Our dealers keep asking for a folding six-rotor crop sprayer with a 20 litre tank. It's for contractors who treat fields that are too small, steep or wet for a tractor. We'd build about 300 a year. The dealers do the repairs, so a motor or its controller has to change with hand tools and no soldering. One person has to fold and unfold the craft without tools.

It carries 20 kg of liquid and should weigh 26.3 kg ready to fly with an empty tank. It must take the pack our dealers already stock: 51.8 V, 20 Ah, 6.3 kg, 200 wide x 240 long x 64 mm high, with a handle and leads at one end. Flown full, I want 0.14 hours at about 6.4 kW. Give the pilot thrust of at least 1.6 times full weight. Spray rate is adjustable up to 3.5 L/min, with up to 8 bar in the lines. With the rotors turning it stays inside a 2.8 m square pad; folded, it goes in a pickup space of 1.3 x 1.1 m. A landing at three times full weight, spread over the gear, mustn't bend anything. It works from 5 to 40 °C, in dust and its own spray mist, and liquid must stay out of the electronics.

Aim for 4,800 euros to build without the battery, and no more than 100,000 euros of tooling in total. We have CNC machining, sheet metal, welding, sawing, routing, 3D printing and an electronics bench. Our regular suppliers do castings, forgings, extrusions, plastic and rubber moulding, forming, springs, composite tube, circuit boards and surface finishing.

# The design

**What 20 litres asks of six rotors**

The target is 46.3 kg full. My mass estimate comes out higher, at 28.7 kg empty and 48.7 kg full, so I size for that. Hover then takes 48.7 × 9.81 / 6 = 80 N per rotor. A thrust of 1.6 times full weight needs 127 N per rotor. I design rotor, arm and fold for 150 N.

A landing at three times full weight puts about 360 N on each of four legs.

**Rotor size against the pad**

Large discs save power, and the pad limits them. Rotors on a regular hexagon of 1,700 mm diagonal are 850 mm apart. Propellers of 800 mm leave 50 mm between neighbours and span 2,500 × 2,272 mm.

Ideal hover power is T^1.5/√(2ρA) = 80^1.5/√(2 × 1.2 × 0.503) = 650 W per rotor. At 60% overall efficiency six rotors take 6.5 kW. Smaller discs would need more, and the pack has no energy to spare.

**Arms that leave the centre free**

Six radial arms look natural, but their inner ends crowd the middle. A 120 × 140 mm power board reaches 87.7 mm out along a 60 degree line, and the tubes begin at 88 mm. The cables would have little room to bend into them. So the corner arms start from points 112.5 mm either side of the centre and run at 67 degrees. Their motors still stand on the hexagon.

The arms are bought carbon tube, 40 × 2 mm, clamped at 97 and 165 mm. The weakest place is the hose slot near 272 mm. There 150 N × 590 mm on a section modulus of about 1,730 mm³ gives 51 MPa, before the local rise at the slot's ends.

Two centre plates of 2.28 mm aluminium 6061-T6 hold the clamps. Carbon sheet of 3 mm would weigh 4.7 kg/m² instead of 6.2. It loses on price, and the mass target pays part of that.

**Tank below, battery between**

A tank in the plane of the arms would lower the craft. This one is 372 × 369 mm, though, and the upper plate is about 412 × 400 mm, so it would leave no room for a centre frame. It hangs under the centre instead, with the battery in a tray between tank and plates. The pack slides in from the rear up a ramp, under two acetal rails, and a buckled strap pulls it against a stop.

Each of four hangers carries about 58 N standing. A screw and spacer tie it to the leg bracket 30 mm from the tank's bolt. At 160 MPa, the ASTM B209 minimum to which this 5052-H32 must be ordered, it yields at 160 × 119 mm³ / 30 mm = 635 N.

**A fold without play**

A hinge pin with a lever latch is quick, but it leaves the bending on the pin. The eye is 15 mm high, so 0.1 mm of wear would move a side motor by 0.1/15 × 390 = 2.6 mm.

Here the pin only guides. A fluted collar on M45 × 1.5 draws two faces of 43 mm diameter together, and the eye is 0.3 mm loose on its pin. About 8 N m by hand gives 8/(0.11 × 0.044 m) = 1.65 kN. Acting 21.5 mm from the faces' edge, that balances 35.5 N m. Hover puts 80 N × 0.358 m = 29 N m there and full thrust 54 N m. One side of the joint starts to unload at less than half that balance, so already in hover, and above 35.5 N m the collar's thread takes extra pull. Stiffness in hover and at full thrust has to be tested, with a dusty thread as well. The collar needs a catch against working loose and a fold-out hand lever that locks flat along the tube, out of the blades' reach, since balancing full thrust takes 8 × 54/35.5 = 12.2 N m; both add some mass, and how they follow the collar's 22.5 mm of travel is still to be worked out.

Seven turns and a push free the collar. Corner arms fold by 145 degrees and side arms by 95. Disc springs press bronze bushes on the eye, so a folded arm stays put.

**Direct drive and its air**

At 100 rpm/V a motor gives 60/(2π × 100) = 0.095 N m per ampere. Hover needs about 3.2 N m, or 34 A in the phases, against 3.5 N m rated. At 150 N the torque is about 6 N m, against a peak of 7 N m and an 80 A controller. A gearbox would add wear for torque that isn't needed.

A 12 mm shaft runs in two 6901 bearings. The lower one takes the thrust. The aluminium cap is pressed 0.048 to 0.092 mm tight into the steel can. From 20 to 5 °C it loses about 0.017 mm, so it stays tight.

Slots under the cap work as a fan. They draw air through the pod's floor, the controller's fins and the winding. Temperatures at 40 °C are to be tested.

The blades fold on 10 mm posts held at both ends. An 80 g blade centred 170 mm out pulls with 0.08 × 0.17 × 408² = 2.3 kN at 3,900 rpm. An aluminium plate and a bronze bush moulded into the nylon lead that to the post. Fatigue at the plate's holes and in the nylon is still to be worked out, then checked in a spin test.

**Legs for a rough field**

The legs are flat aluminium tube, leaning 28 degrees to skids 612 mm apart. The brackets are 7.94 mm 5052-H32 plate. A landing load of 360 N at 164 mm from the bend gives 59 N m on 397 mm³, or 148 MPa. The plate may yield at 160, and the bracket's pad is narrower at the hanger's screw. That section has to be worked out, and the plate made thicker if it falls short.

**Tooling where the numbers pay for it**

Pods run to 1,800 a year, and so does each hand of blade. Those earn injection moulds. Canopy and belly are large and run to 300, so they are vacuum formed ASA, with 4 degrees of draft and trimmed edges. The HDPE tank is rotationally moulded, with a 3 mm wall and 14 mm outer radii. Its threaded necks are turned and spin-welded on. Plates, brackets and tray are laser cut, and bent where needed. Motor and hinge parts are turned and milled. Skids and drop rods are phenolic laminate, which is cheap and carries little.

Battery, stators, magnets, controllers, pump, meter, radar and avionics are bought.

**Current inside, liquid outside**

Each controller is limited to 55 A, so full thrust draws about 330 A. Two keyed 180 A plugs share it and feed the coated board. A 60 A plug serves each arm. Cables are coiled in the inner tubes, which gives the folds slack.

The hoses run below the shell and enter the side arms through slots outside it. No hose crosses the electronics bay. In the side arms and pods, though, hoses pass cables and plugs, so the plugs there need seals, which aren't in the model yet. Sponge strips, slit bungs and grommets close the bay, and openings beside the leg brackets drain it.

Two flat-fan tips of 1.4 L/min at 3 bar give 3.5 L/min at 3 × (1.75/1.4)² = 4.7 bar. The check valves add 0.7 bar. The pump cuts off at 8 bar.

**Building and repairing it**

The lower plate takes saddles, board, belly, tray and legs first. Arms with their motors and pods drop in, and the upper plate closes the clamps. Then come avionics, tank, hoses, canopy, propellers and battery. The pod lamp's lead plugs into the controller's side, since a wired-in lamp would call for a soldering iron. Its 65 mm or so let the pod down about 30 mm, which bares the plug. With its pod off, a controller unplugs from the arm's cable and from the motor, and the motor then unscrews.

**Check against the brief**

- Payload 20 kg: the hangers hold it, at 58 N each against 635 N. Creep of the tank's HDPE ledges and welds at 40 °C is still to be worked out. The tank holds about 21 L by estimate, to be measured.
- Empty mass 26.3 kg: missed, at about 28.7 kg by estimate. Carbon centre plates would save only (6.2 − 4.7) × 0.3 m² = 0.45 kg, at a higher price. Would you accept 29 kg, which leaves about 0.3 kg for the collars' levers and catches and the fuses? Full thrust would still be 900/(49 × 9.81) = 1.9 times full weight.
- Stock battery: fits at nominal sizes, with 1.5 mm a side in the tray and about 1.5 mm under the rails. Rails 1 mm thicker would leave about 0.5 mm, which the scatter of the tray's bends can use up. The fit is to be tested with real packs. Do their leads end in the two plugs drawn here? If not, the sockets must change.
- 0.14 h at 6.4 kW: to be tested. I estimate 6.5 kW at lift-off, or 910 of the pack's 1,036 Wh.
- Thrust 1.6 times weight: 900/478 = 1.9 by estimate, to be tested.
- Flow and 8 bar lines: to be tested with hoses fitted.
- Pad: met, 2,500 × 2,272 mm.
- Folded size: met, about 1,160 × 935 mm with the blades stowed.
- Folding by one person without tools: missed until the collars get their levers. Collars and blades move by hand, but 8 N m on a 52 mm collar takes a strong grip, and 12.2 N m needs the lever. With levers, folding is still to be tested.
- Landing at three times weight: hangers hold, at 3 × 58 = 174 N against 635 N. Leg brackets aren't shown to hold until their pads are worked out; the gear as a whole is to be tested. A 10 cm drop with a full tank may still bend a hanger, which would then need thicker plate.
- 5 to 40 °C, dust and mist: to be tested, with the side pods' plugs sealed.
- Repair without soldering: met. Supply, signal, motor and lamp leads all unplug.
- Build cost and tooling: not costed. Aluminium plates, formed shells and a rotationally moulded tank help, but parts, assembly and moulds must be priced against both limits before release.

Two dangers remain. There is no wired stop button, so the pilot stops the motors by radio. If the link drops, the flight controller is set to land the craft and stop the rotors by itself, which has to be tested. There is no main fuse either; the pack's own protection trips on a short. In case it fails, the plus lead of each battery socket needs a fuse for at least 60 V DC, with a rating to be worked out that carries 165 A in flight and still clears a short. The model below lacks these fuses, the collars' levers and catches and the seals of the side pods' plugs, and all of them must come before its release.

design.py (build123d, millimetres) builds the pieces and their assembly, and ends with product, the parts list, where each made piece names the folder of its shop programs. Its other words: bodies: what moves as one, the first standing still; joins: how the copies of a body hold; joints: a tree, each at 0 in the pose drawn; stops: copies that meet at the end of a range; cables: drawn only; order: each copy with the way it comes from, and how far; show: about six seconds of the product at work; carries: the load of its use; yearly: how many are made in a year; spec: the ratings, loads, sizes and flows of such a product; drives: what moves each axis; tools: tool points with their payload; balances: it walks, flies, swims or balances; tolerances: datums, sizes and fits that matter, by piece. Part 1 of 4:

FILE: design.py
"""Folding six-rotor crop sprayer with a 20 litre tank. The filler points forward, to -y."""

import functools
import math

from build123d import *


# ---------------------------------------------------------------- layout
WHEELBASE = 1700
ARM_Z = 460  # arm axes over the floor; frame, shell and arm heights count from here
CORNER_ANGLE = 67  # the four corner arms, from x
SIDE_REACH = WHEELBASE / 2
CORNER_REACH = SIDE_REACH * math.sin(math.radians(60)) / math.sin(math.radians(CORNER_ANGLE))
CORNER_FOOT = SIDE_REACH / 2 - CORNER_REACH * math.cos(math.radians(CORNER_ANGLE))  # where a corner arm's line crosses x
PROP_ANGLES = (90, -25, 22, 95, -28, 24)
CLEAR = {3: 3.4, 4: 4.5, 5: 5.5, 6: 6.6}  # clearance holes
PITCH = {3: 0.5, 4: 0.7, 5: 0.8, 6: 1}

# ---------------------------------------------------------------- centre frame
TUBE_D, TUBE_WALL = 40, 2
TUBE_START = 88  # along each arm
PLATE_TOP, PLATE_T = 27, 2.28
CLAMP_W, CLAMP_H, CLAMP_T = 56, PLATE_TOP - PLATE_T, 9.53
CLAMP_GAP = 0.5  # between two halves, so that they squeeze
CLAMP_SCREW_Y = 24
CLAMP_AT = (97, 165)  # along each arm
KEY_HOLE = 4.2  # in each tube, for the screw or dowel that keeps its motor upright
HOSE_SLOT_AT, HOSE_SLOT = 272, (24, 8)  # under each inner tube, outside the shell: the hose's way in, and a drain
SUPPLY_LANE, SIGNAL_LANE, HOSE_LANE = (0, 5), (-7, -3), (0, -7)  # y and z in a tube
SUPPLY_D, SIGNAL_D, LEAD_D = 8, 3, 4  # the arms' two cables, and those that pass the lower plate
BUNG_D, BUNG_T, BUNG_SLIT = 36.6, 4, 0.3
PLATE_EDGE = [(70, -200, 20), (152, -182, 12), (207, -152, 8), (188, -88, 30), (198, -30, 30), (198, 30, 30), (195, 100, 30), (207, 152, 8), (152, 182, 12), (70, 200, 20)]
FLOOR_EDGE = [(180, -200, 8), (211, -172, 8), (203, -135, 30), (188, -88, 30), (198, -30, 30), (198, 30, 30), (192, 100, 30), (203, 135, 30), (211, 172, 8), (180, 200, 8), (150, 200, 10), (84, 248, 8)]  # it roofs the belly's windows
POST_D, POST_TAP = 7.938, 12
TRAY_POST, END_POST = (114, 66), (68, 182)  # the board slides out between the end posts
BOARD_W, BOARD_L, BOARD_T, BOARD_R = 120, 140, 3.2, 8
BOARD_HOLE, BOARD_LIFT, ACCESS_HOLE = (30, 62), 10, 7
ARM_SOCKETS = [(48, 0), (48, 42), (-48, 42), (-48, 0), (-48, -42), (48, -42)]
PUMP_SOCKET, MODULE_SOCKET = (50, -61), (-50, 61)
LEAD_PADS = [(x, y) for y in (58, 39) for x in (8, -8)]  # two plus, two minus
XT60_PINS, XT30_PINS, XT60_DRILL, XT30_DRILL, LEAD_DRILL = 7.2, 5, 4.5, 1.8, 6  # leads of 6 AWG
WINDOWS = [(60, 0, 48, 140), (-60, 0, 48, 140), (0, 150, 110, 50), (88, -146, 60, 36), (-88, -146, 60, 36)]  # of the upper plate; fingers reach the plugs through the first two
WINDOW_R, WINDOW_LANE = 10, 66
GROMMET_HOLE = 12
GROMMETS = ((14, -150), (-106, -140), (-124, -140), (120, 140))
INLETS, INLET_SIZE, INLET_SCREWS = ((45, 226), (-45, 226)), (42, 22), 52  # battery sockets, behind the battery's handle
RECEIVER_AT, MAST_X = (0, -135), 37  # the compass is at the other end from the battery's leads
ANTENNAS = ((176, -50), (-120, 210))  # under the lower plate, on opposite sides of battery and tank

# ---------------------------------------------------------------- shell
SHELL_WALL, SHELL_DRAFT = 2.4, 4
FRONT_FACE, REAR_FACE, SIDE_FACE = 220, 228, 231  # where the arms leave the shell, along each arm
NOSE_Y, TAIL_Y = -267, 260
# y, half width, crown height, edge of the raised middle (x, z), foot of its flank (x, z), shoulder height and radius
CANOPY_ROWS = [
    (-270, 236, 54, 74, 51, 82, 45, 25, 17),
    (-225, 233, 65, 84, 59, 92, 51, 27, 17),
    (-180, 223, 75, 95, 66, 104, 57, 30, 14),
    (-135, 212, 83, 106, 71, 116, 61, 33, 11),
    (-90, 199, 90, 117, 75, 128, 63, 35, 11),
    (-45, 212, 94, 126, 77, 140, 63, 35, 12),
    (0, 220, 96, 108, 83, 140, 62, 35, 13),
    (45, 215, 98, 92, 88, 138, 57, 35, 12),
    (90, 207, 98, 89, 90, 135, 52, 35, 11),
    (135, 213, 97, 88, 89, 133, 47, 34, 11),
    (180, 224, 94, 87, 87, 132, 43, 32, 15),
    (225, 233, 88, 87, 83, 132, 39, 29, 20),
    (270, 236, 80, 87, 76, 132, 37, 27, 20),
]
CREASE_R, END_R, BOSS_EDGE_R = 6.5, 4.5, 3
BOSS_FROM, BOSS_R = 196, (34, 29)  # the side arms' bosses
RIM_GAP, BELLY_INSET, BELLY_R = 2.2, 1, 5
SEAM_T, SEAM_INSET = 3, 0.4  # the sponge strip in the seam, before the canopy squeezes it
BROW_FROM, BROW_Z, BROW_R = -222, 23, 30  # the seam rises from here to the nose
CHIN_Y = -213
NOTCH_D = 45.4
BELLY_WINDOW = [(124, -160, 8), (181, -193, 5), (211, -166, 5), (206, -137, 5), (186, -88, 20), (186, 88, 20), (206, 137, 5), (211, 166, 5), (181, 193, 5), (124, 160, 8)]
INLET_WINDOW, ANTENNA_HOLE = (66, 28), 14  # in the belly's tail
DIAMOND = [(0, -14, 2), (13, -2, 2), (0, 34, 2), (-13, -2, 2)]  # status lamp window
DIAMOND_T = 2
LATCH_Y, LATCH_Z, LATCH_W, LATCH_T, LATCH_FOOT, LATCH_GAP = (-90, 90), 10, 12, 3.04, 19, 0.2  # canopy brackets
TAB_W, TAB_L, TAB_SCREW_AT = 20, 21, 15  # a tab at the canopy's nose and one at its tail; lengths count from the bend
SEAL_BORE, SEAL_D, SEAL_L, SEAL_FLANGE_D, SEAL_FLANGE_T = 39, 46.6, 7, 51, 4  # as moulded, before tube and shell squeeze it

# ---------------------------------------------------------------- arm fold; lengths count from the pin
PIN_AT, PIN_Y, PIN_D = 460, 26, 6
CORNER_FOLD, SIDE_FOLD = 145, 95
SPIGOT_D, HINGE_BORE, PLUG_BORE = 35.85, 30, 22
SOCKET_BACK, RING_D, RING_BACK, RING_FRONT = -66, 48, -12, 10
LUG_H, LUG_Y, LUG_R = 29.8, 32, 3
NOSE_D, FACE_Z = 42.5, 32
TONGUE_W, SLOT_W, SLOT_FLOOR, TONGUE_D = 18, 18.1, 6.5, 42
EYE_R, EYE_HOLE, HEEL = 6.3, 6.3, 5.5  # the eye is loose on the pin, so that the faces seat
EYE_W, EYE_TO, PIN_L, CHEEK_BORE = 15, 9, 40, 8  # the eye turns between the flanges of two bushes, which slide in the cheeks
FOLD_FLANGE_D, FOLD_FLANGE_T, FOLD_FLAT = 15.5, 1.5, SLOT_FLOOR - 0.1  # the flat lies on the slot's floor, so that the bush can't turn
FOLD_SPRING, FOLD_PAIRS, FOLD_PAIR_H = (12.5, 6.2, 0.7, 1), 4, 1.5  # nested pairs in series under the pin's head: 1.1 kN at 0.8 of squeeze
FOLD_SHIM = (12, PIN_D, 1)  # a hard seat at each end of them
LOCK_D, LOCK_PITCH, LOCK_FROM = 45, 1.5, 20  # the collar runs on M45 x 1.5 on the socket's nose
FLANGE_D, FLANGE_TO, PLUG_END = 43, 38, 92  # the collar's lip draws this flange of the plug onto the nose
LIP_D, CORD, CORD_FITTED, CORD_GROOVE = 40.4, 1.5, 1.2, 2  # the lip, and the O-rings' cord
RIB_Y = 34  # of the section that the plugs are cut from
COLLAR_D, COLLAR_FROM, COLLAR_TO = 52, 11.5, 47
FLUTES, FLUTE_D, FLUTE_DEPTH, FLUTE_L = 16, 9.525, 1.1, 26
COLLAR_TURNS, COLLAR_FREE = 7, 22.5  # it leaves its thread, and is pushed so far out to free the fold
RIVETS_AT, RIVET_HOLE = (-28, -54), 3.3
PLUG_RIVETS_AT, RIVET_HEAD = (75, 85), 6.7  # under the outer tube: they clock and pin it, and stop the loose collar

# ---------------------------------------------------------------- motor mount and pod; the origin is on the tube's axis, under the motor
TUBE_END = -37
MOUNT_UNDER, MOUNT_TOP, MOUNT_SINK = 20.5, 27, 9
SADDLE_BACK, SADDLE_SCREWS_X = -65, (-59, -43)  # it stands out behind the pod
POD_EDGE, POD_EDGE_R = [(54, -23), (41, -36), (-48, -36)], 3  # at its rim, which the mount seats
MOUNT_EDGE = [*((x, y, POD_EDGE_R) for x, y in POD_EDGE), (-56, -CLAMP_W / 2, 8), (SADDLE_BACK, -CLAMP_W / 2, 1)]
DOWEL_D, DOWEL_SEAT, DOWEL_AT = 4, 3.98, -55
STRAP_WALL, STRAP_EAR = 3, 12  # the tube strap under the saddle
VENT_R, VENT_SLOT, VENT_ANGLES = 30, (27.5, 9.525), (130, 50, -50, -130)  # air from the pod to the winding; the phase plug passes the first
ESC_AT, ESC_L, ESC_W, ESC_H = 6, 84, 35, 20  # a 14S 80 A controller, over its fins
ESC_EARS, ESC_EAR_D, ESC_EAR_T, ESC_FOOT = [(-32, 24), (42, -24)], 8, 2.5, 4.5  # its feet keep it off the motor's warm mount
FINS, FIN_PITCH, FIN_T, FIN_H = 20, 4, 1.2, 7  # across its underside
PHASE_PLUG, PHASE_PLUG_X, PHASE_PINS, ESC_RECESS = (22, 8), 28, 7, 3
STANDOFF_Y, STANDOFF_L = 21, 50
POD_WALL, POD_RIM, POD_KNEE = 2, MOUNT_UNDER, -7  # under the knee the pod steps in to its keel
POD_FLOOR = MOUNT_UNDER - STANDOFF_L - POD_WALL
KEEL_TOP, KEEL_FOOT, KEEL_HEEL = [(52, -22), (45.5, -28.5), (-36, -28.5)], [(32, -18), (23, -27), (-35.4, -27)], 7
POD_DRAFT, POD_PLAY = 1.5, 0.5  # round saddle and strap
POD_HOSE_HOLE, POD_HOSE_Z = 9, -9  # a drain on the corner arms
POD_SLOTS_AT, POD_SLOT = (15, 22), (31, 5)  # air inlets in the floor, ahead of the drop rod and behind it
BAFFLE_Y, BAFFLE_T, POD_DRAIN = 16.8, (1.8, 1.2), (-15, 21, 3)  # two ribs lead that air up into the fins; outside each is a drain
LAMP_W, LAMP_Z, LAMP_H, LAMP_PLUG_X = 24, -22, 6, 18

# ---------------------------------------------------------------- motor; heights count from the tube's axis
MOTOR_D, CAN_BORE, CAN_FROM, CAN_TO = 90, 86, 30, 57
STATOR_D, STATOR_BORE, STATOR_FROM, STATOR_TO, SLOTS = 81, 32, 33, 53, 36
AIR_GAP, MAGNETS = 0.4, 42
BASE_FLANGE_D, BASE_FLANGE_T, BASE_FOOT_D, BASE_PCD = MOTOR_D, 2.5, 48, 38  # the flange shuts the bell to 0.5, so that the fan draws through the pod
SHAFT_D, BEARING_D, BEARING_W, BEARING_RING_D, SHOULDER_D = 12, 24, 6, 15.8, 21  # 6901
BALL_D, RACE_DEPTH = 2.8, 0.4
BEARINGS_AT = (31, STATOR_TO - BEARING_W)
BEARING_SEAT, SLIDING_SEAT, JOURNAL_D = BEARING_D - 0.01, BEARING_D + 0.01, SHAFT_D + 0.005  # K7, H7 and k5
WAVE_D, WAVE_BORE, WAVE_T, WAVE_H, WAVE_FREE = 23.6, 19.6, 0.3, 1.2, 1.6  # the wave washer under the upper bearing; its working and its free height
SHAFT_END, SHAFT_HEAD_D, SHAFT_HEAD_H = 28, 16, 3
CLIP_GROOVE_D, CLIP_GROOVE_W, CLIP_T = 11.5, 1.1, 1  # DIN 471
CAP_UNDER, CAP_RIM, CAP_TOP, CAP_FLAT_D, CAP_BOSS_D = 57, 62.5, 65, 48, 15.5
SKIRT_BORE, SKIRT_D = 82, CAN_BORE + 0.07  # the cap's skirt is pressed into the can, and stops the magnets
FAN_SLOTS, FAN_SLOT_W, FAN_FROM, FAN_TOP = 12, 11.113, 29, 60.5  # a radial fan under the cap; it blows out beneath the rim

# ---------------------------------------------------------------- propeller
PROP_D, PIVOT_R = 800, 35
HUB_W, HUB_T, HUB_SCREWS, HUB_LUG_R = 22, 7.5, (9, 16), 5
BLOCK_HALF, BLOCK_R = 20.5, 3
ROOT_W, ROOT_T, ROOT_L, ROOT_R, SHIM_T, SHIM_D = 28, 8, 12, 1.2, 0.8, 20
# the neck runs out inside the aerofoil. From the pivot: height of its middle, width, thickness, edge radius, pitch
NECK_ROWS = [(ROOT_L, 0, ROOT_W, ROOT_T, ROOT_R, 0), (24, 0.1, 24, 7.2, 2.4, 0), (36, 1.3, 17, 6, 2.4, 4), (54, 3.3, 8, 2.6, 1.1, 13)]
ROOT_PLATE_T, ROOT_PLATE_EDGE = 3.04, [(41, -3, 3), (27, -8.5, 10), (ROOT_L, -11.5, 10), (-11.5, -11.5, 11.5)]  # the plate in each root; it tapers to a round tip
ROOT_KINK_AT, ROOT_KINK, ROOT_KINK_R = 25, 7, 9  # it is bent up to follow the neck into the aerofoil
ROOT_KEYS_AT, ROOT_KEYS, ROOT_KEY_D = 15, (7, 7), 3.2  # the holes that key it
PIVOT_D, BUSH_D, PIVOT_SPIGOT, PIVOT_TAP, PIVOT_DRILL = 10, 12, 8, 11, 13.5
PIVOT_HEAD_D, PIVOT_HEAD_T, PIVOT_HEAD_SEAT = 14, 1.5, 14.287
BLADE_SPRING, BLADE_SPRING_H = (SHIM_D, PIVOT_D + 0.2, 0.5, 1.15), 0.7  # this disc spring sets a blade's friction
STRAP_T, STRAP_HOLE, STRAP_SLOT = 3.42, 11, (18, 13, 8)
BLOCK_H = HUB_T + ROOT_T + 2 * SHIM_T + BLADE_SPRING_H  # the strap lies on the block, and on the pivot posts' shoulders
BLADE_Z = CAP_TOP + HUB_T + SHIM_T + ROOT_T / 2
BLOCK_CORNER = Vector(BLOCK_HALF - BLOCK_R - PIVOT_R, HUB_W / 2 - BLOCK_R)  # its centre, from the pivot
BLADE_SWING = BLOCK_CORNER.get_angle(Vector(1, 0)) - math.degrees(math.asin((ROOT_W / 2 + BLOCK_R) / BLOCK_CORNER.length))
STOW_SWING, PARK_TURNS = 91, (10, 10, -10, -10, 10, -10)  # stowed like this, the blades pass each other as the arms fold
CAMBER, HOLLOW_FROM = 0.035, 40  # of the chord, and from the pivot
BLADE_LAND = 0.9  # leading and trailing edges
# from the pivot: leading edge (y, z), trailing edge (y, z), thickness
BLADE_ROWS = [
    (14, 9, 0, -9, 0, 6.5),
    (27, 13, 0, -16, 0, 5.5),
    (45, 17, 4, -30, -7, 4.6),
    (68, 20, 7, -43, -12, 4.3),
    (95, 22, 8, -48, -13, 4.3),
    (125, 22, 9, -47, -11, 4.3),
    (160, 21, 10, -41, -5, 4.1),
    (200, 19, 11, -35, 0, 3.8),
    (240, 17, 12, -31, 4, 3.4),
    (280, 15, 13, -27, 7, 3),
    (318, 13, 14, -24, 10, 2.6),
    (343, 11, 14, -22, 10, 2.4),
    (355, 3, 6, -23, 3, 2.4),
    (PROP_D / 2 - PIVOT_R, -12, -6, -24, -6, 2),
]

# ---------------------------------------------------------------- landing gear; x runs outward from the top of each leg
LEG_AT, LEG_AZIMUTH, LEG_LEAN = (196, 175), 50, 28
LEG_W, LEG_T, LEG_WALL, LEG_FROM, LEG_L = 41.275, 11.112, 1.4, 14, 418
TONGUE_T, GEAR_W, TONGUE_IN = 7.94, 37.8, 48  # plate of the brackets and feet
BRACKET_R, FOOT_R = 14, 18
LEG_SINGLE, LEG_PAIR, LEG_PAIR_Y = 12, 32, 10  # screws, from the leg's ends
SKID_W, SKID_T, PAD_T, PAD_L = 36, 4, 4, 44
TOE_STRAIGHT, TOE_L, TOE_SCREWS = 14, 46, (14, 34)
HANGER_T, HANGER_W, HANGER_R, HANGER_IN, HANGER_END, HANGER_CORNER = 4.76, 38, 6, 82, 9, 8
HANGER_HOLE = 6.6  # M5, with room for the bends' scatter
HANGER_BOLT_X, HANGER_GAP = -52, 8  # a screw and spacer tie its top to the bracket, close to the tank's load
HANGER_STEP = (-66, -HANGER_GAP - (TONGUE_T + HANGER_T) / 2)  # where its upright and its top run

# ---------------------------------------------------------------- tank; heights count from the floor
TANK_WALL, TANK_R, TANK_CREASE_R = 3, 14, 2.7
TANK_TOP, BELT_UNDER, TANK_KNEE, SUMP_Z = 356, 298, 208, 122
BELT_EDGE = [(150, -151), (186, -105), (186, 137), (140, 218)]
TANK_EDGE = [(132, -145), (177, -55), (177, 125), (133, 212)]
BEADS_AT, BEAD_L, BEAD_R, BEAD_DEPTH = (-40, 35, 110), 270, 30, 3  # they stiffen the top
SUMP_Y, SUMP_SCALE = 10, 0.22
FILLER_AT, FILLER_TILT = (0, -292, 372), 22  # the middle of the cap's top
SNOUT_D, SNOUT_L, BRIDGE_W, BRIDGE_Z = 116, 168, 100, (222, 353)  # the bridge's roof lies over the filler's lip, so the tank's air gets out
BRIDGE_Y = (-100, -248)
NECK_D, NECK_PITCH, NECK_L, NECK_MOUTH, NECK_HOLE = 108, 3, 30, 90, 96
FILLER_D, FILLER_H, FILLER_T, FILLER_DISH_D, FILLER_DISH, GASKET_T = 120, 28, 6, 88, 3, 2
OUTLET_D, OUTLET_PITCH, OUTLET_L, OUTLET_MOUTH, OUTLET_HOLE = 42, 3, 20, 20, 25
SQUEEZE = 0.2  # of the gaskets
PILOT_PLAY = 0.3  # of neck and outlet in their holes
OUTLET_CAP_D, OUTLET_CAP_H, OUTLET_CAP_T = 52, 26, 9
PORT_D, PORT_PITCH = 13.16, 1.337  # G1/4
INSERT_D, INSERT_H, INSERT_TAP = 20, 11, 9.5  # blind bosses
RECESS_R, RECESS_FLARE = 20, 25  # under each hanger the wall steps in, and the belt makes a ledge
SLEEVE_D, SLEEVE_BORE, SLEEVE_FLANGE_D, SLEEVE_FLANGE_T, SLEEVE_L = 16, 10.2, 30, 6, 75  # a dry way for a bolt through the belt
TANK_WASHER = (25, 5.3, 1.5)  # under each ledge
PUMP_EAR, RADAR_EAR, TEE_AT = (74, 236), (30, 250), (106, -118)  # inserts: x and z on the front and rear walls, x and y on top

# ---------------------------------------------------------------- sheet pieces under the frame
SHEET_T, SHEET_R = 1.9, 2
SHELF_T, SHELF_R = 3.04, 3.1
BATTERY_W, BATTERY_L, BATTERY_H, BATTERY_R, BATTERY_Y = 200, 240, 64, 4, 18
HANDLE_Z, WEBBING_Z = -14, 15.5  # from the battery's middle
TRAY_PLAY, TRAY_DEPTH, TRAY_TO, TRAY_FLANGE, TRAY_FLANGE_L, TRAY_STOP = 1.5, 72.5, 78, 20, 148, (150, 20)
LEAD_IN, RAMP_W, RAMP_AT, RAMP_L, FLARE_AT, FLARE_L = 25, 130, 206, 22, 84, 32  # degrees; the floor ends in a ramp behind the tank's top, the walls in flares
WEBBING_W, WEBBING_T, ANCHOR, STUD_Y, STUD_L = 20, 1.5, (1.5, 30, 22), 52, 12  # the battery's strap; its end plates lie on the walls, on clinch studs
RAIL_W, RAIL_T, RAIL_L, RAIL_RAMP = 15.875, 6.938, 240, 30  # two rails hold the battery down, 1.5 over its top
RAILS, RAIL_SCREWS = ((80, 27), (-80, 27)), 120
PUMP_SHELF_Z, PUMP_SHELF_L, EAR_W = 201, 128, 24
STAY_Y = -203  # the shelf's third fixing, under the snout
PUMP_FEET, PUMP_Y, PUMP_DROP = (33, 26), -248, 33
RADAR_W, RADAR_SHELF_L, RADAR_SHELF_Z, RADAR_SCREWS = 84, 80, 222, (35, 24)

# ---------------------------------------------------------------- drop nozzles; depths count from the pod's floor
ROD_D, ROD_BORE, ROD_FROM, ROD_L = 16, 13, 18, 124
HOLDER_D, HOLDER_L, HOLDER_FLANGE_D, HOLDER_FLANGE_T, HOSE_BORE = 24, 40, 50, 5, 12
HOLDER_FLATS = 25  # they leave the pod's air inlets open
ROD_SEAT, HOLDER_SCREW = 16.2, 31
NOZZLE_SOCKET, NOZZLE_NECK, NOZZLE_D, NOZZLE_FLARE, NOZZLE_RIM_D, NOZZLE_L, NOZZLE_SCREW = 16, 11, 36, 46, 50, 58, 6
NOZZLE_HOLLOW_D, NOZZLE_HOLLOW, TIP_D, TIP_TAP, TIP_SEAT = 28, 16, 10, 9, 17  # tip thread M10 x 1
TIP_STUD, TIP_SEAL_SEAT, VALVE_SEAL_D = 7, 14, 6


# ---------------------------------------------------------------- helpers
ON_FLOOR = (Align.CENTER, Align.CENTER, Align.MIN)
HANGING = (Align.CENTER, Align.CENTER, Align.MAX)


def sin(angle):
    return math.sin(math.radians(angle))


def cos(angle):
    return math.cos(math.radians(angle))


def tan(angle):
    return math.tan(math.radians(angle))


def corners(points):
    """Each corner of a closed polygon with the unit vectors of the sides that reach it and leave it."""
    spots = [Vector(p[0], p[1]) for p in points]
    return [(b, (b - a).normalized(), (c - b).normalized()) for a, b, c in zip(spots[-1:] + spots, spots, spots[1:] + spots)]


def outline(points, plane=Plane.XY):
    """A face from corners (x, y), or (x, y, radius) where they are rounded."""
    ends = []
    for point, (b, u, v) in zip(points, corners(points)):
        radius, turn = (*point, 0)[2], u.get_angle(v)
        run = radius * tan(turn / 2)
        ends.append((b - u * run, b + (v - u).normalized() * radius * (1 / cos(turn / 2) - 1), b + v * run) if radius else (b,))
    edges = []
    for here, then in zip(ends, ends[1:] + ends):
        if len(here) == 3:
            edges.append(Edge.make_three_point_arc(*here))
        if (then[0] - here[-1]).length > 1e-6:
            edges.append(Edge.make_line(here[-1], then[0]))
    face = Face(Wire(edges))
    return plane * (face if face.normal_at().Z > 0 else -face)


def inset(points, by):
    """The same polygon with every side moved inward."""
    turns = corners(points)
    way = math.copysign(1, sum(b.cross(b + v).Z * (turns[(k + 1) % len(turns)][0] - b).length for k, (b, u, v) in enumerate(turns)))
    moved = []
    for point, (b, u, v) in zip(points, turns):
        spot = b + Vector(-(u + v).Y, (u + v).X) * (way * by / (1 + u.dot(v)))
        radius = (*point, 0)[2]
        moved.append((spot.X, spot.Y, radius and radius - by * math.copysign(1, way * u.cross(v).Z)))
    return moved


def both_x(half):
    return half + [(-x, *rest) for x, *rest in half[::-1]]


def both_y(half):
    return half + [(x, -y, *rest) for x, y, *rest in half[::-1]]


def four(x, y):
    return [(x, y), (-x, y), (-x, -y), (x, -y)]


def strip(line, thickness, radius):
    """The corners of a strip bent along a centre line, with that inner radius."""
    sides = ([], [])
    for k, (b, u, v) in enumerate(corners(line)):
        u, v = (v, v) if k == 0 else (u, u) if k == len(line) - 1 else (u, v)
        for side, way in zip(sides, (1, -1)):
            spot = b + Vector(-(u + v).Y, (u + v).X) * (way * thickness / 2 / (1 + u.dot(v)))
            side.append((spot.X, spot.Y, 0 if u == v else radius + thickness * (way * u.cross(v).Z < 0)))
    return sides[0] + sides[1][::-1]


def section(points):
    """Half a turned section, from (diameter, z) corners."""
    return outline([(d / 2, *rest) for d, *rest in points], Plane.XZ)


def pin(d, start, end):
    """A cylinder from one point to another."""
    way = Vector(end) - Vector(start)
    return Solid.make_cylinder(d / 2, way.length, Plane(start, z_dir=way))


def aim(at, way):
    """The place of a part whose z points that way."""
    return Location(Plane(at, z_dir=way))


def spot(place, x=0, y=0, z=0):
    return tuple((place * Pos(x, y, z)).position)


def heading(place, x=0, y=0, z=0):
    return tuple(Vector(spot(place, x, y, z)) - place.position)


# ---------------------------------------------------------------- places that follow from the sizes
FRAME = Pos(0, 0, ARM_Z)
ARM_LINES = [(0, 0), (CORNER_FOOT, CORNER_ANGLE), (-CORNER_FOOT, 180 - CORNER_ANGLE), (0, 180), (-CORNER_FOOT, 180 + CORNER_ANGLE), (CORNER_FOOT, -CORNER_ANGLE)]
ARMS = [Pos(x, 0) * Rot(0, 0, angle) for x, angle in ARM_LINES]  # in the frame, x along the arm
SIDE_ARMS, CORNER_ARMS = (0, 3), (1, 2, 4, 5)
PIN_SIDE = (1, -1, 1, -1, -1, 1)  # left or right of the arm
ARM_FACES = (SIDE_FACE, REAR_FACE, REAR_FACE, SIDE_FACE, FRONT_FACE, FRONT_FACE)
CLAMP_SCREWS = [spot(arm, s, y)[:2] for arm in ARMS for s in CLAMP_AT for y in (CLAMP_SCREW_Y, -CLAMP_SCREW_Y)]
KEY_SCREWS = [spot(arm, CLAMP_AT[0])[:2] for arm in ARMS]
POSTS = four(*TRAY_POST) + four(*END_POST)
DECK_SCREWS = four(*BOARD_HOLE) + [(x + way * INLET_SCREWS / 2, y) for x, y in INLETS for way in (1, -1)]
RAIL_HOLES = [(x, y + way * RAIL_SCREWS / 2) for x, y in RAILS for way in (1, -1)]
MASTS = [(RECEIVER_AT[0] + way * MAST_X, RECEIVER_AT[1]) for way in (1, -1)]
LATCH_X = [row[1] for y in LATCH_Y for row in CANOPY_ROWS if row[0] == y]
LATCHES = [Pos(way * (x - (SHELL_WALL + LATCH_GAP) / cos(SHELL_DRAFT)), y) * Rot(0, 0, 90 - 90 * way) for x, y in zip(LATCH_X, LATCH_Y) for way in (1, -1)]
LATCH_SCREW_X = -LATCH_FOOT + 4.5
GEAR_Z = ARM_Z - PLATE_TOP - TONGUE_T / 2  # where the middle planes of bracket and leg meet
TOE_Z = PAD_T + SKID_T + TONGUE_T / 2
KNEE_X = (GEAR_Z - TOE_Z) * tan(LEG_LEAN)
TOE_X = KNEE_X - (FOOT_R + TONGUE_T / 2) * tan(45 + LEG_LEAN / 2)  # where the foot's bend ends
GEARS = [Pos(x, y, GEAR_Z) * Rot(0, 0, angle) for (x, y), angle in zip(four(*LEG_AT), (LEG_AZIMUTH, 180 - LEG_AZIMUTH, 180 + LEG_AZIMUTH, -LEG_AZIMUTH))]
DOWN_LEG = Rot(0, 90 - LEG_LEAN, 0)  # x down the leg, z out of its outer face
SKID_X, SKID_Y, _ = spot(GEARS[0], TOE_X - TOE_STRAIGHT)
PAD_SCREWS = [spot(GEARS[0].inverse() * ARMS[1], s, y)[:2] for s, y in ((CLAMP_AT[1], -CLAMP_SCREW_Y), (CLAMP_AT[0], CLAMP_SCREW_Y), (CLAMP_AT[1], CLAMP_SCREW_Y))]
SLEEVE_Z = BELT_UNDER - SLEEVE_FLANGE_T
HANGER_Z = SLEEVE_Z + SLEEVE_L + HANGER_T / 2 - GEAR_Z
FILLER = Pos(*FILLER_AT) * Rot(FILLER_TILT, 0, 0)
NECK_TOP = -FILLER_T - (1 - SQUEEZE) * GASKET_T
SNOUT_TOP = NECK_TOP - NECK_L
OUTLET = Pos(0, SUMP_Y, SUMP_Z - OUTLET_L) * Rot(180, 0, 0)  # the spigot's end, z down
TANK_BOLTS = [spot(gear, -HANGER_IN)[:2] for gear in GEARS]
TANK_INSERTS = [
    *(aim((way * PUMP_EAR[0], TANK_EDGE[0][1], PUMP_EAR[1]), (0, -1, 0)) for way in (1, -1)),
    *(aim((way * RADAR_EAR[0], TANK_EDGE[-1][1], RADAR_EAR[1]), (0, 1, 0)) for way in (1, -1)),
    aim((0, STAY_Y, BRIDGE_Z[0]), (0, 0, -1)),
    Pos(*TEE_AT, TANK_TOP),
]
BASE_SCREWS = four(BASE_PCD / 2 * cos(45), BASE_PCD / 2 * sin(45))
VENTS = [Rot(0, 0, angle) * Pos(VENT_R, 0) * Rot(0, 0, -90) for angle in VENT_ANGLES]  # x along the slot
CHIN_RISE = (BROW_Z + PLATE_TOP + SHELL_WALL) / (CHIN_Y - NOSE_Y - BELLY_INSET)


# ================================================================ centre frame
def make_lower_plate():
    with BuildPart() as plate:
        with BuildSketch():
            add(outline(both_x(FLOOR_EDGE)))
            with Locations(*CLAMP_SCREWS, *POSTS):
                Circle(CLEAR[4] / 2, mode=Mode.SUBTRACT)
            with Locations(*DECK_SCREWS, *RAIL_HOLES):
                Circle(CLEAR[3] / 2, mode=Mode.SUBTRACT)
            with Locations(*ANTENNAS):
                Circle(CLEAR[6] / 2, mode=Mode.SUBTRACT)
            with Locations(*GROMMETS):
                Circle(GROMMET_HOLE / 2, mode=Mode.SUBTRACT)
            with Locations(*INLETS):
                add(keyed([size + 0.4 for size in INLET_SIZE]), mode=Mode.SUBTRACT)
        extrude(amount=PLATE_T)
    return plate.part


def make_upper_plate():
    with BuildPart() as plate:
        with BuildSketch():
            add(outline(both_x(PLATE_EDGE)))
            with Locations(*CLAMP_SCREWS, *KEY_SCREWS, *POSTS):
                Circle(CLEAR[4] / 2, mode=Mode.SUBTRACT)
            with Locations(*(spot(latch, LATCH_SCREW_X) for latch in LATCHES), *MASTS):
                Circle(CLEAR[3] / 2, mode=Mode.SUBTRACT)
            with Locations(*four(*BOARD_HOLE)):
                Circle(ACCESS_HOLE / 2, mode=Mode.SUBTRACT)  # for a key to the board's screws
            for x, y, width, length in WINDOWS:
                with Locations((x, y)):
                    RectangleRounded(width, length, WINDOW_R, mode=Mode.SUBTRACT)
        extrude(amount=PLATE_T)
    return plate.part


def clamp_section():
    """A clamp half, seen along the tube."""
    with BuildSketch(mode=Mode.PRIVATE) as profile:
        add(outline(both_x([(CLAMP_W / 2, CLAMP_GAP / 2, 0.5), (CLAMP_W / 2, CLAMP_H, 0.5)])))
        Circle(TUBE_D / 2, mode=Mode.SUBTRACT)
    return profile.sketch


def clamp_half(hole):
    with BuildPart() as clamp:
        extrude(Plane.YZ * clamp_section(), amount=CLAMP_T / 2, both=True)
        with Locations((0, CLAMP_SCREW_Y), (0, -CLAMP_SCREW_Y)):
            Hole(hole / 2)
    return clamp.part


def make_clamp_cap():
    with BuildPart() as cap:
        add(clamp_half(CLEAR[4]))
        Hole(4 / 2)  # M4, for the key screw
    return cap.part


def make_clamp_saddle():
    return clamp_half(4)  # M4, for a screw from each side


def make_spacer_post():
    with BuildPart() as post:
        Cylinder(POST_D / 2, 2 * CLAMP_H)
        chamfer(post.edges().filter_by(GeomType.CIRCLE), 0.3)
        Hole(3.3 / 2)
        for end in (1, -1):
            add(pin(4, (0, 0, end * CLAMP_H), (0, 0, end * (CLAMP_H - POST_TAP))), mode=Mode.SUBTRACT)  # M4
    return post.part


def make_power_board():
    with BuildPart() as board:
        with BuildSketch():
            RectangleRounded(BOARD_W, BOARD_L, BOARD_R)
            with Locations(*four(*BOARD_HOLE)):
                Circle(3.2 / 2, mode=Mode.SUBTRACT)
            with Locations(*ARM_SOCKETS), GridLocations(0, XT60_PINS, 1, 2):
                Circle(XT60_DRILL / 2, mode=Mode.SUBTRACT)
            with Locations(PUMP_SOCKET, MODULE_SOCKET), GridLocations(XT30_PINS, 0, 2, 1):
                Circle(XT30_DRILL / 2, mode=Mode.SUBTRACT)
            with Locations(*LEAD_PADS):
                Circle(LEAD_DRILL / 2, mode=Mode.SUBTRACT)
        extrude(amount=BOARD_T)
    return board.part


# ================================================================ shell
def canopy_section(row, wall):
    y, half, crown, x1, z1, x2, z2, shoulder, radius = row
    apex = z1 + (crown - z1) / 0.6  # the crown's arc takes four fifths of the raised middle
    side = [(half + 10 * tan(SHELL_DRAFT), -10 - 2 * wall), (half - shoulder * tan(SHELL_DRAFT), shoulder, radius), (x2, z2, CREASE_R), (x1, z1, CREASE_R)]
    crown_r = 0.8 * x1 * x1 / (apex - z1)
    points = side + [(0, apex, crown_r)] + [(-x, *rest) for x, *rest in side[::-1]]
    return outline(inset(points, wall), Plane.XZ.offset(-y))


def shell_faces(wall, up):
    """The six drafted planes that end the shell at nose, tail and corner arms; up is 1 for the canopy, -1 for the belly."""
    places = [Rot(0, 0, -90) * Pos(-NOSE_Y, 0), Rot(0, 0, 90) * Pos(TAIL_Y, 0), *(ARMS[k] * Pos(ARM_FACES[k], 0) for k in CORNER_ARMS)]
    return [Plane(place * Rot(0, 90 - up * SHELL_DRAFT, 0) * Pos(0, 0, -wall)) for place in places]


def belly_faces(wall):
    """The belly has a sloping chin where the canopy has its nose."""
    return [Plane((0, CHIN_Y, -PLATE_TOP - SHELL_WALL), z_dir=(0, -CHIN_RISE, -1)).offset(-wall), *shell_faces(wall + BELLY_INSET, -1)[1:]]


def cut_back(body, planes, radius, open_side=lambda middle: False):
    """What lies behind those planes, with the new edges rounded, but for those of the side that is trimmed off."""
    def is_new(edge):
        return any(all(abs(plane.to_local_coords(edge @ share).Z) < 0.001 for share in (0, 0.5, 1)) for plane in planes)

    for plane in planes:
        body = body.split(plane, Keep.BOTTOM)
    return body.fillet(radius, [edge for edge in body.edges() if is_new(edge) and not open_side(edge @ 0.5)])


def side_boss(wall, up, way):
    """The cone that takes a side arm out of the shell."""
    root, tip = (r - wall for r in (BOSS_R if up > 0 else (PLATE_TOP + SHELL_WALL - 0.5, PLATE_TOP + SHELL_WALL - 1)))
    cone = Solid.make_cone(root, tip, SIDE_FACE + 5 - BOSS_FROM, Plane((BOSS_FROM, 0, 0), x_dir=(0, 0, -up), z_dir=(1, 0, 0)))
    end = Plane(Pos(SIDE_FACE - wall, 0) * Rot(0, 90 - up * SHELL_DRAFT, 0))
    return Rot(0, 0, 90 - 90 * way) * cut_back(cone, [end], BOSS_EDGE_R - wall)


@functools.cache
def canopy_body(wall):
    """The canopy as a solid, that far inside its outer face."""
    with BuildPart(mode=Mode.PRIVATE) as body:
        skin = loft([canopy_section(row, wall) for row in CANOPY_ROWS], mode=Mode.PRIVATE)
        add(cut_back(skin.solid(), shell_faces(wall, 1), END_R - wall, lambda middle: middle.Z < -5))
        add([side_boss(wall, 1, way) for way in (1, -1)])
    return body.part


@functools.cache
def belly_body(wall):
    floor, top = -PLATE_TOP - SHELL_WALL, BROW_Z + 5
    with BuildPart(mode=Mode.PRIVATE) as body:
        sides = [(y, [(half - BELLY_INSET + floor * tan(SHELL_DRAFT), floor, BELLY_R), (half - BELLY_INSET + (top + 2 * wall) * tan(SHELL_DRAFT), top + 2 * wall)]) for y, half, *_ in CANOPY_ROWS]
        skin = loft([outline(inset(both_x(side), wall), Plane.XZ.offset(-y)) for y, side in sides], mode=Mode.PRIVATE)
        add(cut_back(skin.solid(), belly_faces(wall), END_R - wall, lambda middle: middle.Z > BROW_Z))
        add([side_boss(wall, -1, way) for way in (1, -1)])
    return body.part


BROW_SLOPE = math.degrees(math.atan2(BROW_Z, BROW_FROM - NOSE_Y))


def beyond_seam(way, lift=0):
    """All that lies above (1) or below (-1) the seam between canopy and belly."""
    side = [(NOSE_Y - 20, BROW_Z + 20 * tan(BROW_SLOPE) + lift), (BROW_FROM, lift, BROW_R), (TAIL_Y + 20, lift)]
    return outline(side + [(TAIL_Y + 20, way * 120), (NOSE_Y - 20, way * 120)], Plane.YZ)


def arm_notches():
    return [arm * pin(NOTCH_D, (face - 12, 0, 0), (face + 10, 0, 0)) for arm, face in zip(ARMS, ARM_FACES)]


def latch_screw_place(latch):
    """On the canopy's inner face, z outward."""
    return latch * Rot(0, 90 - SHELL_DRAFT, 0) * Pos(-LATCH_Z, 0)


def tab_faces(end):
    """The middle planes of a tab's two legs, on the canopy and on the belly; end is 0 for the nose, 1 for the tail."""
    return shell_faces(SHELL_WALL + LATCH_T / 2, 1)[end], belly_faces(SHELL_WALL + LATCH_T / 2)[end]


def tab_bend(end):
    upper, lower = tab_faces(end)
    return upper.z_dir.get_angle(lower.z_dir)


def tab_place(end):
    """At the bend; x runs down the canopy's wall, z inward."""
    upper, lower = tab_faces(end)
    return Location(Plane(upper.intersect(lower).intersect(Plane.YZ), x_dir=upper.z_dir.cross(upper.z_dir.cross(Vector(0, 0, 1))), z_dir=-upper.z_dir))


def tab_screw_place(end):
    """On the tab, where the belly lies on it; z outward."""
    return Rot(0, -tab_bend(end), 0) * Pos(TAB_SCREW_AT, 0, -LATCH_T / 2) * Rot(180, 0, 0)


TAB_SCREWS = [tab_place(end) * tab_screw_place(end) * Pos(0, 0, SHELL_WALL) for end in (0, 1)]


@functools.cache
def diamond_place():
    """On the canopy's crown, z square to it."""
    point, normal = max(canopy_body(0).find_intersection_points(Axis((0, 5, 0), (0, 0, 1))), key=lambda hit: hit[0].Z)
    return Location(Plane(point, x_dir=(1, 0, 0), z_dir=(0, normal.Y, normal.Z)))


def make_canopy():
    with BuildPart() as canopy:
        add(canopy_body(0))
        add(canopy_body(SHELL_WALL), mode=Mode.SUBTRACT)
        extrude(beyond_seam(-1, RIM_GAP), amount=SIDE_FACE + 20, both=True, mode=Mode.SUBTRACT)
        add(arm_notches(), mode=Mode.SUBTRACT)
        extrude(outline(DIAMOND, Plane.XY.offset(60)), amount=60, mode=Mode.SUBTRACT)
        add([latch_screw_place(latch) * pin(CLEAR[3], (0, 0, -2), (0, 0, 6)) for latch in LATCHES], mode=Mode.SUBTRACT)
    return canopy.part


def belly_windows():
    """The lower plate shows through them: one over the battery, and one for each of its sockets."""
    return [outline(both_x(BELLY_WINDOW)), *(Pos(at) * outline([(x / 2, y / 2, 5) for x, y in four(*INLET_WINDOW)]) for at in INLETS)]


def make_belly():
    """Its floor is bedded on the lower plate in MS polymer, which seals the joint and bears the seals' push."""
    with BuildPart() as belly:
        add(belly_body(0))
        add(belly_body(SHELL_WALL), mode=Mode.SUBTRACT)
        extrude(beyond_seam(1), amount=SIDE_FACE + 20, both=True, mode=Mode.SUBTRACT)
        add(arm_notches(), mode=Mode.SUBTRACT)
        for window in belly_windows():
            extrude(Pos(0, 0, -CLAMP_H) * window, amount=-10, mode=Mode.SUBTRACT)
        holes = [*((CLEAR[4], at) for at in four(*END_POST)), (ANTENNA_HOLE, ANTENNAS[1])]
        add([pin(d, (*at, -CLAMP_H), (*at, -CLAMP_H - 10)) for d, at in holes], mode=Mode.SUBTRACT)
        add([place * pin(CLEAR[3], (0, 0, 1), (0, 0, -SHELL_WALL - 1)) for place in TAB_SCREWS], mode=Mode.SUBTRACT)
    return belly.part


@functools.cache
def seam_strips():
    """Four of the six lengths of sponge strip, as laid on the belly's rim and trimmed to cover both rims, from the nose to the tail."""
    with BuildPart(mode=Mode.PRIVATE) as strips:
        layer = extrude(beyond_seam(1) - beyond_seam(1, SEAM_T), amount=SIDE_FACE + 20, both=True, mode=Mode.PRIVATE).split(shell_faces(SEAM_INSET, 1)[0], Keep.BOTTOM)
        add([layer & body(SEAM_INSET) for body in (canopy_body, belly_body)])
        add(canopy_body(SHELL_WALL) & belly_body(SHELL_WALL), mode=Mode.SUBTRACT)
        add(arm_notches(), mode=Mode.SUBTRACT)
    return strips.solids().filter_by(lambda length: length.bounding_box().max.X > 0).sort_by(Axis.Y)


def make_nose_seal():
    return seam_strips()[0]


def make_front_seal():
    return seam_strips()[1]


def make_rear_seal():
    return seam_strips()[2]


def make_tail_seal():
    return seam_strips()[3]


def make_lamp_window():
    with BuildPart() as window:
        extrude(outline(inset(DIAMOND, 0.15)), amount=DIAMOND_T)
    return window.part


LATCH_TOP = CLAMP_H - LATCH_T / 2
LATCH_LINE = [(-LATCH_FOOT, LATCH_TOP), *((-LATCH_T / 2 / cos(SHELL_DRAFT) - z * tan(SHELL_DRAFT), z) for z in (LATCH_TOP, LATCH_Z - 7))]


def make_canopy_bracket():
    """Hangs under the upper plate."""
    with BuildPart() as bracket:
        extrude(outline(strip(LATCH_LINE, LATCH_T, SHELF_R), Plane.XZ), amount=LATCH_W / 2, both=True)
        add(pin(3, (LATCH_SCREW_X, 0, LATCH_TOP - 2), (LATCH_SCREW_X, 0, LATCH_TOP + 2)), mode=Mode.SUBTRACT)  # M3
        add(latch_screw_place(Pos()) * pin(3, (0, 0, -4), (0, 0, 1)), mode=Mode.SUBTRACT)  # M3
    return bracket.part


def tab_line(end):
    return [(-TAB_L, 0), (0, 0), (TAB_L * cos(tab_bend(end)), TAB_L * sin(tab_bend(end)))]


def canopy_tab(end):
    """Glued into the canopy while that is clamped shut. A screw through the belly then holds the seam closed there."""
    with BuildPart() as tab:
        extrude(outline(strip(tab_line(end), LATCH_T, SHELF_R), Plane.XZ), amount=TAB_W / 2, both=True)
        add(tab_screw_place(end) * pin(3, (0, 0, 1), (0, 0, -LATCH_T - 1)), mode=Mode.SUBTRACT)  # M3
    return tab.part


def make_nose_tab():
    return canopy_tab(0)


def make_tail_tab():
    return canopy_tab(1)


def make_root_seal():
    """Closed-cell EPDM sponge with a moulded skin, soft enough for the thin canopy to squeeze."""
    with BuildPart() as seal:
        revolve(section([(SEAL_BORE, -SEAL_L), (SEAL_D, -SEAL_L), (SEAL_D, 0), (SEAL_FLANGE_D, 0), (SEAL_FLANGE_D, SEAL_FLANGE_T, 2), (SEAL_BORE, SEAL_FLANGE_T)]), Axis.Z)
    return seal.part


# ================================================================ arms; z runs along the arm, -x is up
INNER_L = PIN_AT + RING_BACK - TUBE_START

def outer_length(reach):
    return reach + TUBE_END - PIN_AT - FLANGE_TO


def arm_tube(length, above, below=()):
    """Holes in its top and its underside are (z, d)."""
    with BuildPart() as tube:
        with BuildSketch():
            Circle(TUBE_D / 2)
            Circle(TUBE_D / 2 - TUBE_WALL, mode=Mode.SUBTRACT)
        extrude(amount=length)
        add([pin(d, (0, 0, z), (way * TUBE_D, 0, z)) for way, holes in ((-1, above), (1, below)) for z, d in holes], mode=Mode.SUBTRACT)
    return tube.part


def make_inner_tube():
    with BuildPart() as tube:
        add(arm_tube(INNER_L, [(CLAMP_AT[0] - TUBE_START, KEY_HOLE), *((PIN_AT + z - TUBE_START, RIVET_HOLE) for z in RIVETS_AT)]))
        with BuildSketch(Plane.YZ), Locations((0, HOSE_SLOT_AT - TUBE_START)):
            SlotOverall(*HOSE_SLOT, rotation=90)
        extrude(amount=TUBE_D, mode=Mode.SUBTRACT)
    return tube.part


def outer_tube(reach):
    length = outer_length(reach)
    return arm_tube(length, [(length + DOWEL_AT - TUBE_END, KEY_HOLE)], [(z - FLANGE_TO, RIVET_HOLE) for z in PLUG_RIVETS_AT])


def make_corner_tube():
    return outer_tube(CORNER_REACH)


def make_side_tube():
    return outer_tube(SIDE_REACH)


def make_tube_bung():
    """It closes an arm against the electrics, and grips its two cables. They are laid in through slits, which the tube presses shut."""
    with BuildPart() as bung:
        with BuildSketch():
            Circle(BUNG_D / 2)
            for (y, z), d in ((SUPPLY_LANE, SUPPLY_D), (SIGNAL_LANE, SIGNAL_D)):
                with Locations(Pos(-z, y) * Rot(0, 0, math.degrees(math.atan2(y, -z)))):
                    Circle(d / 2, mode=Mode.SUBTRACT)
                    Rectangle(BUNG_D / 2, BUNG_SLIT, align=(Align.MIN, Align.CENTER), mode=Mode.SUBTRACT)
        extrude(amount=BUNG_T)
    return bung.part


def socket_ring():
    """The ring with the lug for the pin."""
    with BuildSketch(mode=Mode.PRIVATE) as ring:
        Circle(RING_D / 2)
        add(outline(both_x([(LUG_H / 2, 0), (LUG_H / 2, LUG_Y, LUG_R)])))
        fillet(ring.vertices().filter_by_position(Axis.Y, 10, 20), 6)
    return ring.sketch


SOCKET_SPIGOT = [(SPIGOT_D - 2, SOCKET_BACK), (SPIGOT_D, SOCKET_BACK + 1), (SPIGOT_D, RING_BACK)]
SOCKET_NOSE = [(NOSE_D, RING_FRONT), (NOSE_D, LOCK_FROM), (LOCK_D, LOCK_FROM), (LOCK_D, FACE_Z - 1), (FLANGE_D, FACE_Z)]


def make_hinge_socket():
    with BuildPart() as socket:
        revolve(section([(0, SOCKET_BACK), *SOCKET_SPIGOT, (SPIGOT_D, RING_FRONT), *SOCKET_NOSE, (0, FACE_Z)]), Axis.Z)
        extrude(Pos(0, 0, RING_BACK) * socket_ring(), amount=RING_FRONT - RING_BACK)
        Hole(HINGE_BORE / 2)
        chamfer(socket.edges(Select.LAST).filter_by(GeomType.CIRCLE), 0.5)
        with Locations((0, 0, -SLOT_FLOOR)):
            Box(SLOT_W, LUG_Y + 1, FACE_Z + SLOT_FLOOR, align=(Align.CENTER, Align.MIN, Align.MIN), mode=Mode.SUBTRACT)
        add(pin(CHEEK_BORE, (-LUG_H, PIN_Y, 0), (LUG_H, PIN_Y, 0)), mode=Mode.SUBTRACT)
        add([pin(RIVET_HOLE, (-TUBE_D, 0, z), (TUBE_D, 0, z)) for z in RIVETS_AT], mode=Mode.SUBTRACT)  # through both walls: it serves either hand
    return socket.part


HEEL_R = math.hypot(HEEL, SLOT_FLOOR)
NECK_Z = HEEL_R * sin(CORNER_FOLD - math.degrees(math.atan2(SLOT_FLOOR, HEEL)))  # the tongue's eye ends here


def tongue_side(fold):
    """The tongue seen along the pin, as (y, z). Its heel meets the floor of the socket's slot at the end of the fold."""
    def about_pin(radius, angle):
        return PIN_Y + radius * cos(angle), radius * sin(angle)

    heel = fold - math.degrees(math.atan2(SLOT_FLOOR, HEEL))
    leaves, joins = heel - math.degrees(math.acos(EYE_R / HEEL_R)), -125
    quarter = (leaves - joins) / 4
    eye = [(*about_pin(EYE_R / cos(quarter), leaves - k * quarter), EYE_R) for k in (1, 3)]
    y, z = about_pin(EYE_R, joins)
    top = [(PIN_Y + 3, NECK_Z)] if fold < CORNER_FOLD else []
    inner = PLUG_BORE / 4  # past the bore's edge
    return [(inner, FACE_Z), (TONGUE_D / 2, FACE_Z), (TONGUE_D / 2, NECK_Z), *top, about_pin(HEEL_R, heel), *eye, (inner, z + (y - inner) * tan(35))]


PLUG_OUTSIDE = [(FLANGE_D, FACE_Z), (FLANGE_D, FLANGE_TO), (SPIGOT_D, FLANGE_TO), (SPIGOT_D, PLUG_END - 1), (SPIGOT_D - 2, PLUG_END)]
PLUG_INSIDE = [(HINGE_BORE + 1, PLUG_END), (HINGE_BORE, PLUG_END - 0.5), (HINGE_BORE, FLANGE_TO + 8), (PLUG_BORE, FLANGE_TO + 4)]


def hinge_plug(fold):
    with BuildPart() as plug:
        revolve(section([(PLUG_BORE, -HEEL_R), (2 * RIB_Y, -HEEL_R), (2 * RIB_Y, NECK_Z), (TONGUE_D, NECK_Z), (TONGUE_D, FACE_Z), (PLUG_BORE, FACE_Z)]), Axis.Z)
        extrude(outline(tongue_side(fold), Plane.YZ), amount=TONGUE_W / 2, both=True, mode=Mode.INTERSECT)
        with Locations((0, 0, EYE_TO)), GridLocations(EYE_W + TONGUE_W, 0, 2, 1):
            Box(TONGUE_W, 2 * RIB_Y, EYE_TO + HEEL_R, align=HANGING, mode=Mode.SUBTRACT)  # room for the bushes' flanges
        revolve(section([(PLUG_BORE, FACE_Z), *PLUG_OUTSIDE, *PLUG_INSIDE]), Axis.Z)
        add(pin(EYE_HOLE, (-LUG_H, PIN_Y, 0), (LUG_H, PIN_Y, 0)), mode=Mode.SUBTRACT)
        add([pin(RIVET_HOLE, (-TUBE_D, 0, z), (TUBE_D, 0, z)) for z in PLUG_RIVETS_AT], mode=Mode.SUBTRACT)  # through both walls: it serves either hand
    return plug.part


def make_corner_plug():
    return hinge_plug(CORNER_FOLD)


def make_side_plug():
    return hinge_plug(SIDE_FOLD)


FOLD_STACK = FOLD_PAIRS * FOLD_PAIR_H + 2 * FOLD_SHIM[2]
FOLD_BUSH_D, FOLD_BUSH_L = CHEEK_BORE - 0.04, (PIN_L - FOLD_STACK - EYE_W) / 2
FOLD_BUSH_OUTSIDE = [(FOLD_BUSH_D - 0.6, FOLD_BUSH_L), (FOLD_BUSH_D, FOLD_BUSH_L - 0.3), (FOLD_BUSH_D, FOLD_FLANGE_T), (FOLD_FLANGE_D, FOLD_FLANGE_T), (FOLD_FLANGE_D, 0)]


def make_fold_bush():
    """The springs squeeze the eye between two of these. Only the eye turns: springs, shims and pin stand still."""
    with BuildPart() as bush:
        revolve(section([(PIN_D, FOLD_BUSH_L), *FOLD_BUSH_OUTSIDE, (PIN_D, 0)]), Axis.Z)
        split(bisect_by=Plane.YZ.offset(-FOLD_FLAT))
    return bush.part


THREAD_FROM, THREAD_TO, RELIEF_D = LOCK_FROM + 1, FLANGE_TO - 2 * LOCK_PITCH, LOCK_D + 0.6
COLLAR_OUTSIDE = [(COLLAR_D - 1, COLLAR_FROM), (COLLAR_D, COLLAR_FROM + 0.5), (COLLAR_D, COLLAR_TO - 1.5), (COLLAR_D - 3, COLLAR_TO)]
COLLAR_SLEEVE = [(RELIEF_D + 1, COLLAR_FROM), (RELIEF_D, COLLAR_FROM + 0.5), (RELIEF_D, THREAD_FROM)]
CORD_Z, CORD_GROOVE_D = (FLANGE_TO + COLLAR_TO) / 2, TUBE_D + 2 * CORD_FITTED
COLLAR_GROOVES = [(RELIEF_D, THREAD_TO, FLANGE_TO), (CORD_GROOVE_D, CORD_Z - CORD_GROOVE / 2, CORD_Z + CORD_GROOVE / 2)]


def make_lock_collar():
    """A union nut: it runs on the socket's nose, and its lip draws the plug's face onto the socket's. The O-ring in the lip drags on the tube, and keeps it from turning loose.
    Thread and lip are anodised like the rest and get a dry PTFE film, so that they don't gall on the socket's aluminium."""
    with BuildPart() as collar:
        revolve(section([*COLLAR_OUTSIDE, (LIP_D, COLLAR_TO), (LIP_D, FLANGE_TO), (LOCK_D, FLANGE_TO), (LOCK_D, THREAD_FROM), *COLLAR_SLEEVE[::-1]]), Axis.Z)
        add([pin(d, (0, 0, start), (0, 0, end)) for d, start, end in COLLAR_GROOVES], mode=Mode.SUBTRACT)
        with BuildSketch(Plane.XY.offset(COLLAR_TO)):
            with PolarLocations((COLLAR_D + FLUTE_D) / 2 - FLUTE_DEPTH, FLUTES):
                Circle(FLUTE_D / 2)
        extrude(amount=-FLUTE_L, mode=Mode.SUBTRACT)
    return collar.part


# ================================================================ motor mount and pod
SADDLE_SCREWS = [(x, y) for x in SADDLE_SCREWS_X for y in (CLAMP_SCREW_Y, -CLAMP_SCREW_Y)]
MOUNT_M3 = [(0, STANDOFF_Y), (0, -STANDOFF_Y), *ESC_EARS]
SADDLE_TAP, SADDLE_DRILL = 10, 14


def saddle_plan():
    return outline(both_y([(TUBE_END, -CLAMP_W / 2, 1), (SADDLE_BACK, -CLAMP_W / 2, 1)]))


def vent_slots():
    with BuildSketch(mode=Mode.PRIVATE) as slots, Locations(*VENTS):
        SlotOverall(*VENT_SLOT)
    return slots.sketch


def make_motor_mount():
    with BuildPart() as mount:
        extrude(outline(both_y(MOUNT_EDGE), Plane.XY.offset(MOUNT_UNDER)), amount=MOUNT_TOP - MOUNT_UNDER)
        extrude(Pos(0, 0, CLAMP_GAP / 2) * saddle_plan(), amount=MOUNT_UNDER - CLAMP_GAP / 2)
        add(pin(TUBE_D, (SADDLE_BACK - 1, 0, 0), (TUBE_END + 1, 0, 0)), mode=Mode.SUBTRACT)
        for x, y in SADDLE_SCREWS:
            add([pin(4, (x, y, 0), (x, y, SADDLE_TAP)), pin(3.3, (x, y, 0), (x, y, SADDLE_DRILL))], mode=Mode.SUBTRACT)  # M4
        with Locations(Plane((0, 0, MOUNT_UNDER), z_dir=(0, 0, -1))), Locations(*BASE_SCREWS):
            CounterSinkHole(CLEAR[4] / 2, MOUNT_SINK / 2, counter_sink_angle=90)
        with Locations(*MOUNT_M3):
            Hole(3 / 2)  # M3
        extrude(vent_slots(), amount=MOUNT_TOP, mode=Mode.SUBTRACT)
        with Locations((DOWEL_AT, 0)):
            Hole(DOWEL_SEAT / 2)
    return mount.part


def strap_section():
    with BuildSketch(mode=Mode.PRIVATE) as profile:
        add(outline(both_x([(CLAMP_W / 2, -STRAP_EAR, 1.5), (CLAMP_W / 2, -CLAMP_GAP / 2, 0.5)])))
        Circle(TUBE_D / 2 + STRAP_WALL)
        Circle(TUBE_D / 2, mode=Mode.SUBTRACT)
        split(bisect_by=Plane.XZ.offset(CLAMP_GAP / 2))
    return profile.sketch


def make_tube_strap():
    with BuildPart() as strap:
        extrude(Plane.YZ.offset(SADDLE_BACK) * strap_section(), amount=TUBE_END - SADDLE_BACK)
        with Locations(*SADDLE_SCREWS):
            Hole(CLEAR[4] / 2)
    return strap.part


ESC_TOP = MOUNT_UNDER - ESC_FOOT
KEEL_LEVELS = [(inset(both_y(edge), POD_EDGE_R), z + POD_EDGE_R) for edge, z in ((KEEL_FOOT, POD_FLOOR), (KEEL_TOP, POD_KNEE))]  # of its edges' centres
CHIN_FOOT, CHIN_TOP = (Vector(edge[0][0], 0, z) for edge, z in KEEL_LEVELS)
CHIN_WAY = (CHIN_TOP - CHIN_FOOT).normalized()
CHIN_FACE = Plane(CHIN_FOOT, x_dir=CHIN_WAY, z_dir=(CHIN_WAY.Z, 0, -CHIN_WAY.X)).offset(POD_EDGE_R)
CHIN = Location(CHIN_FACE) * Pos((LAMP_Z - CHIN_FACE.origin.Z) / CHIN_WAY.Z, 0)  # at the lamp, z outward


def faceted(levels):
    """A block through (outline, height) levels."""
    return Solid.make_loft([outline(edge, Plane.XY.offset(z)).outer_wire() for edge, z in levels], ruled=True)


def swollen(core, by):
    """The block made larger all round; its edges become round."""
    return Solid(core.offset_3d(None, by, kind=Kind.ARC).wrapped)
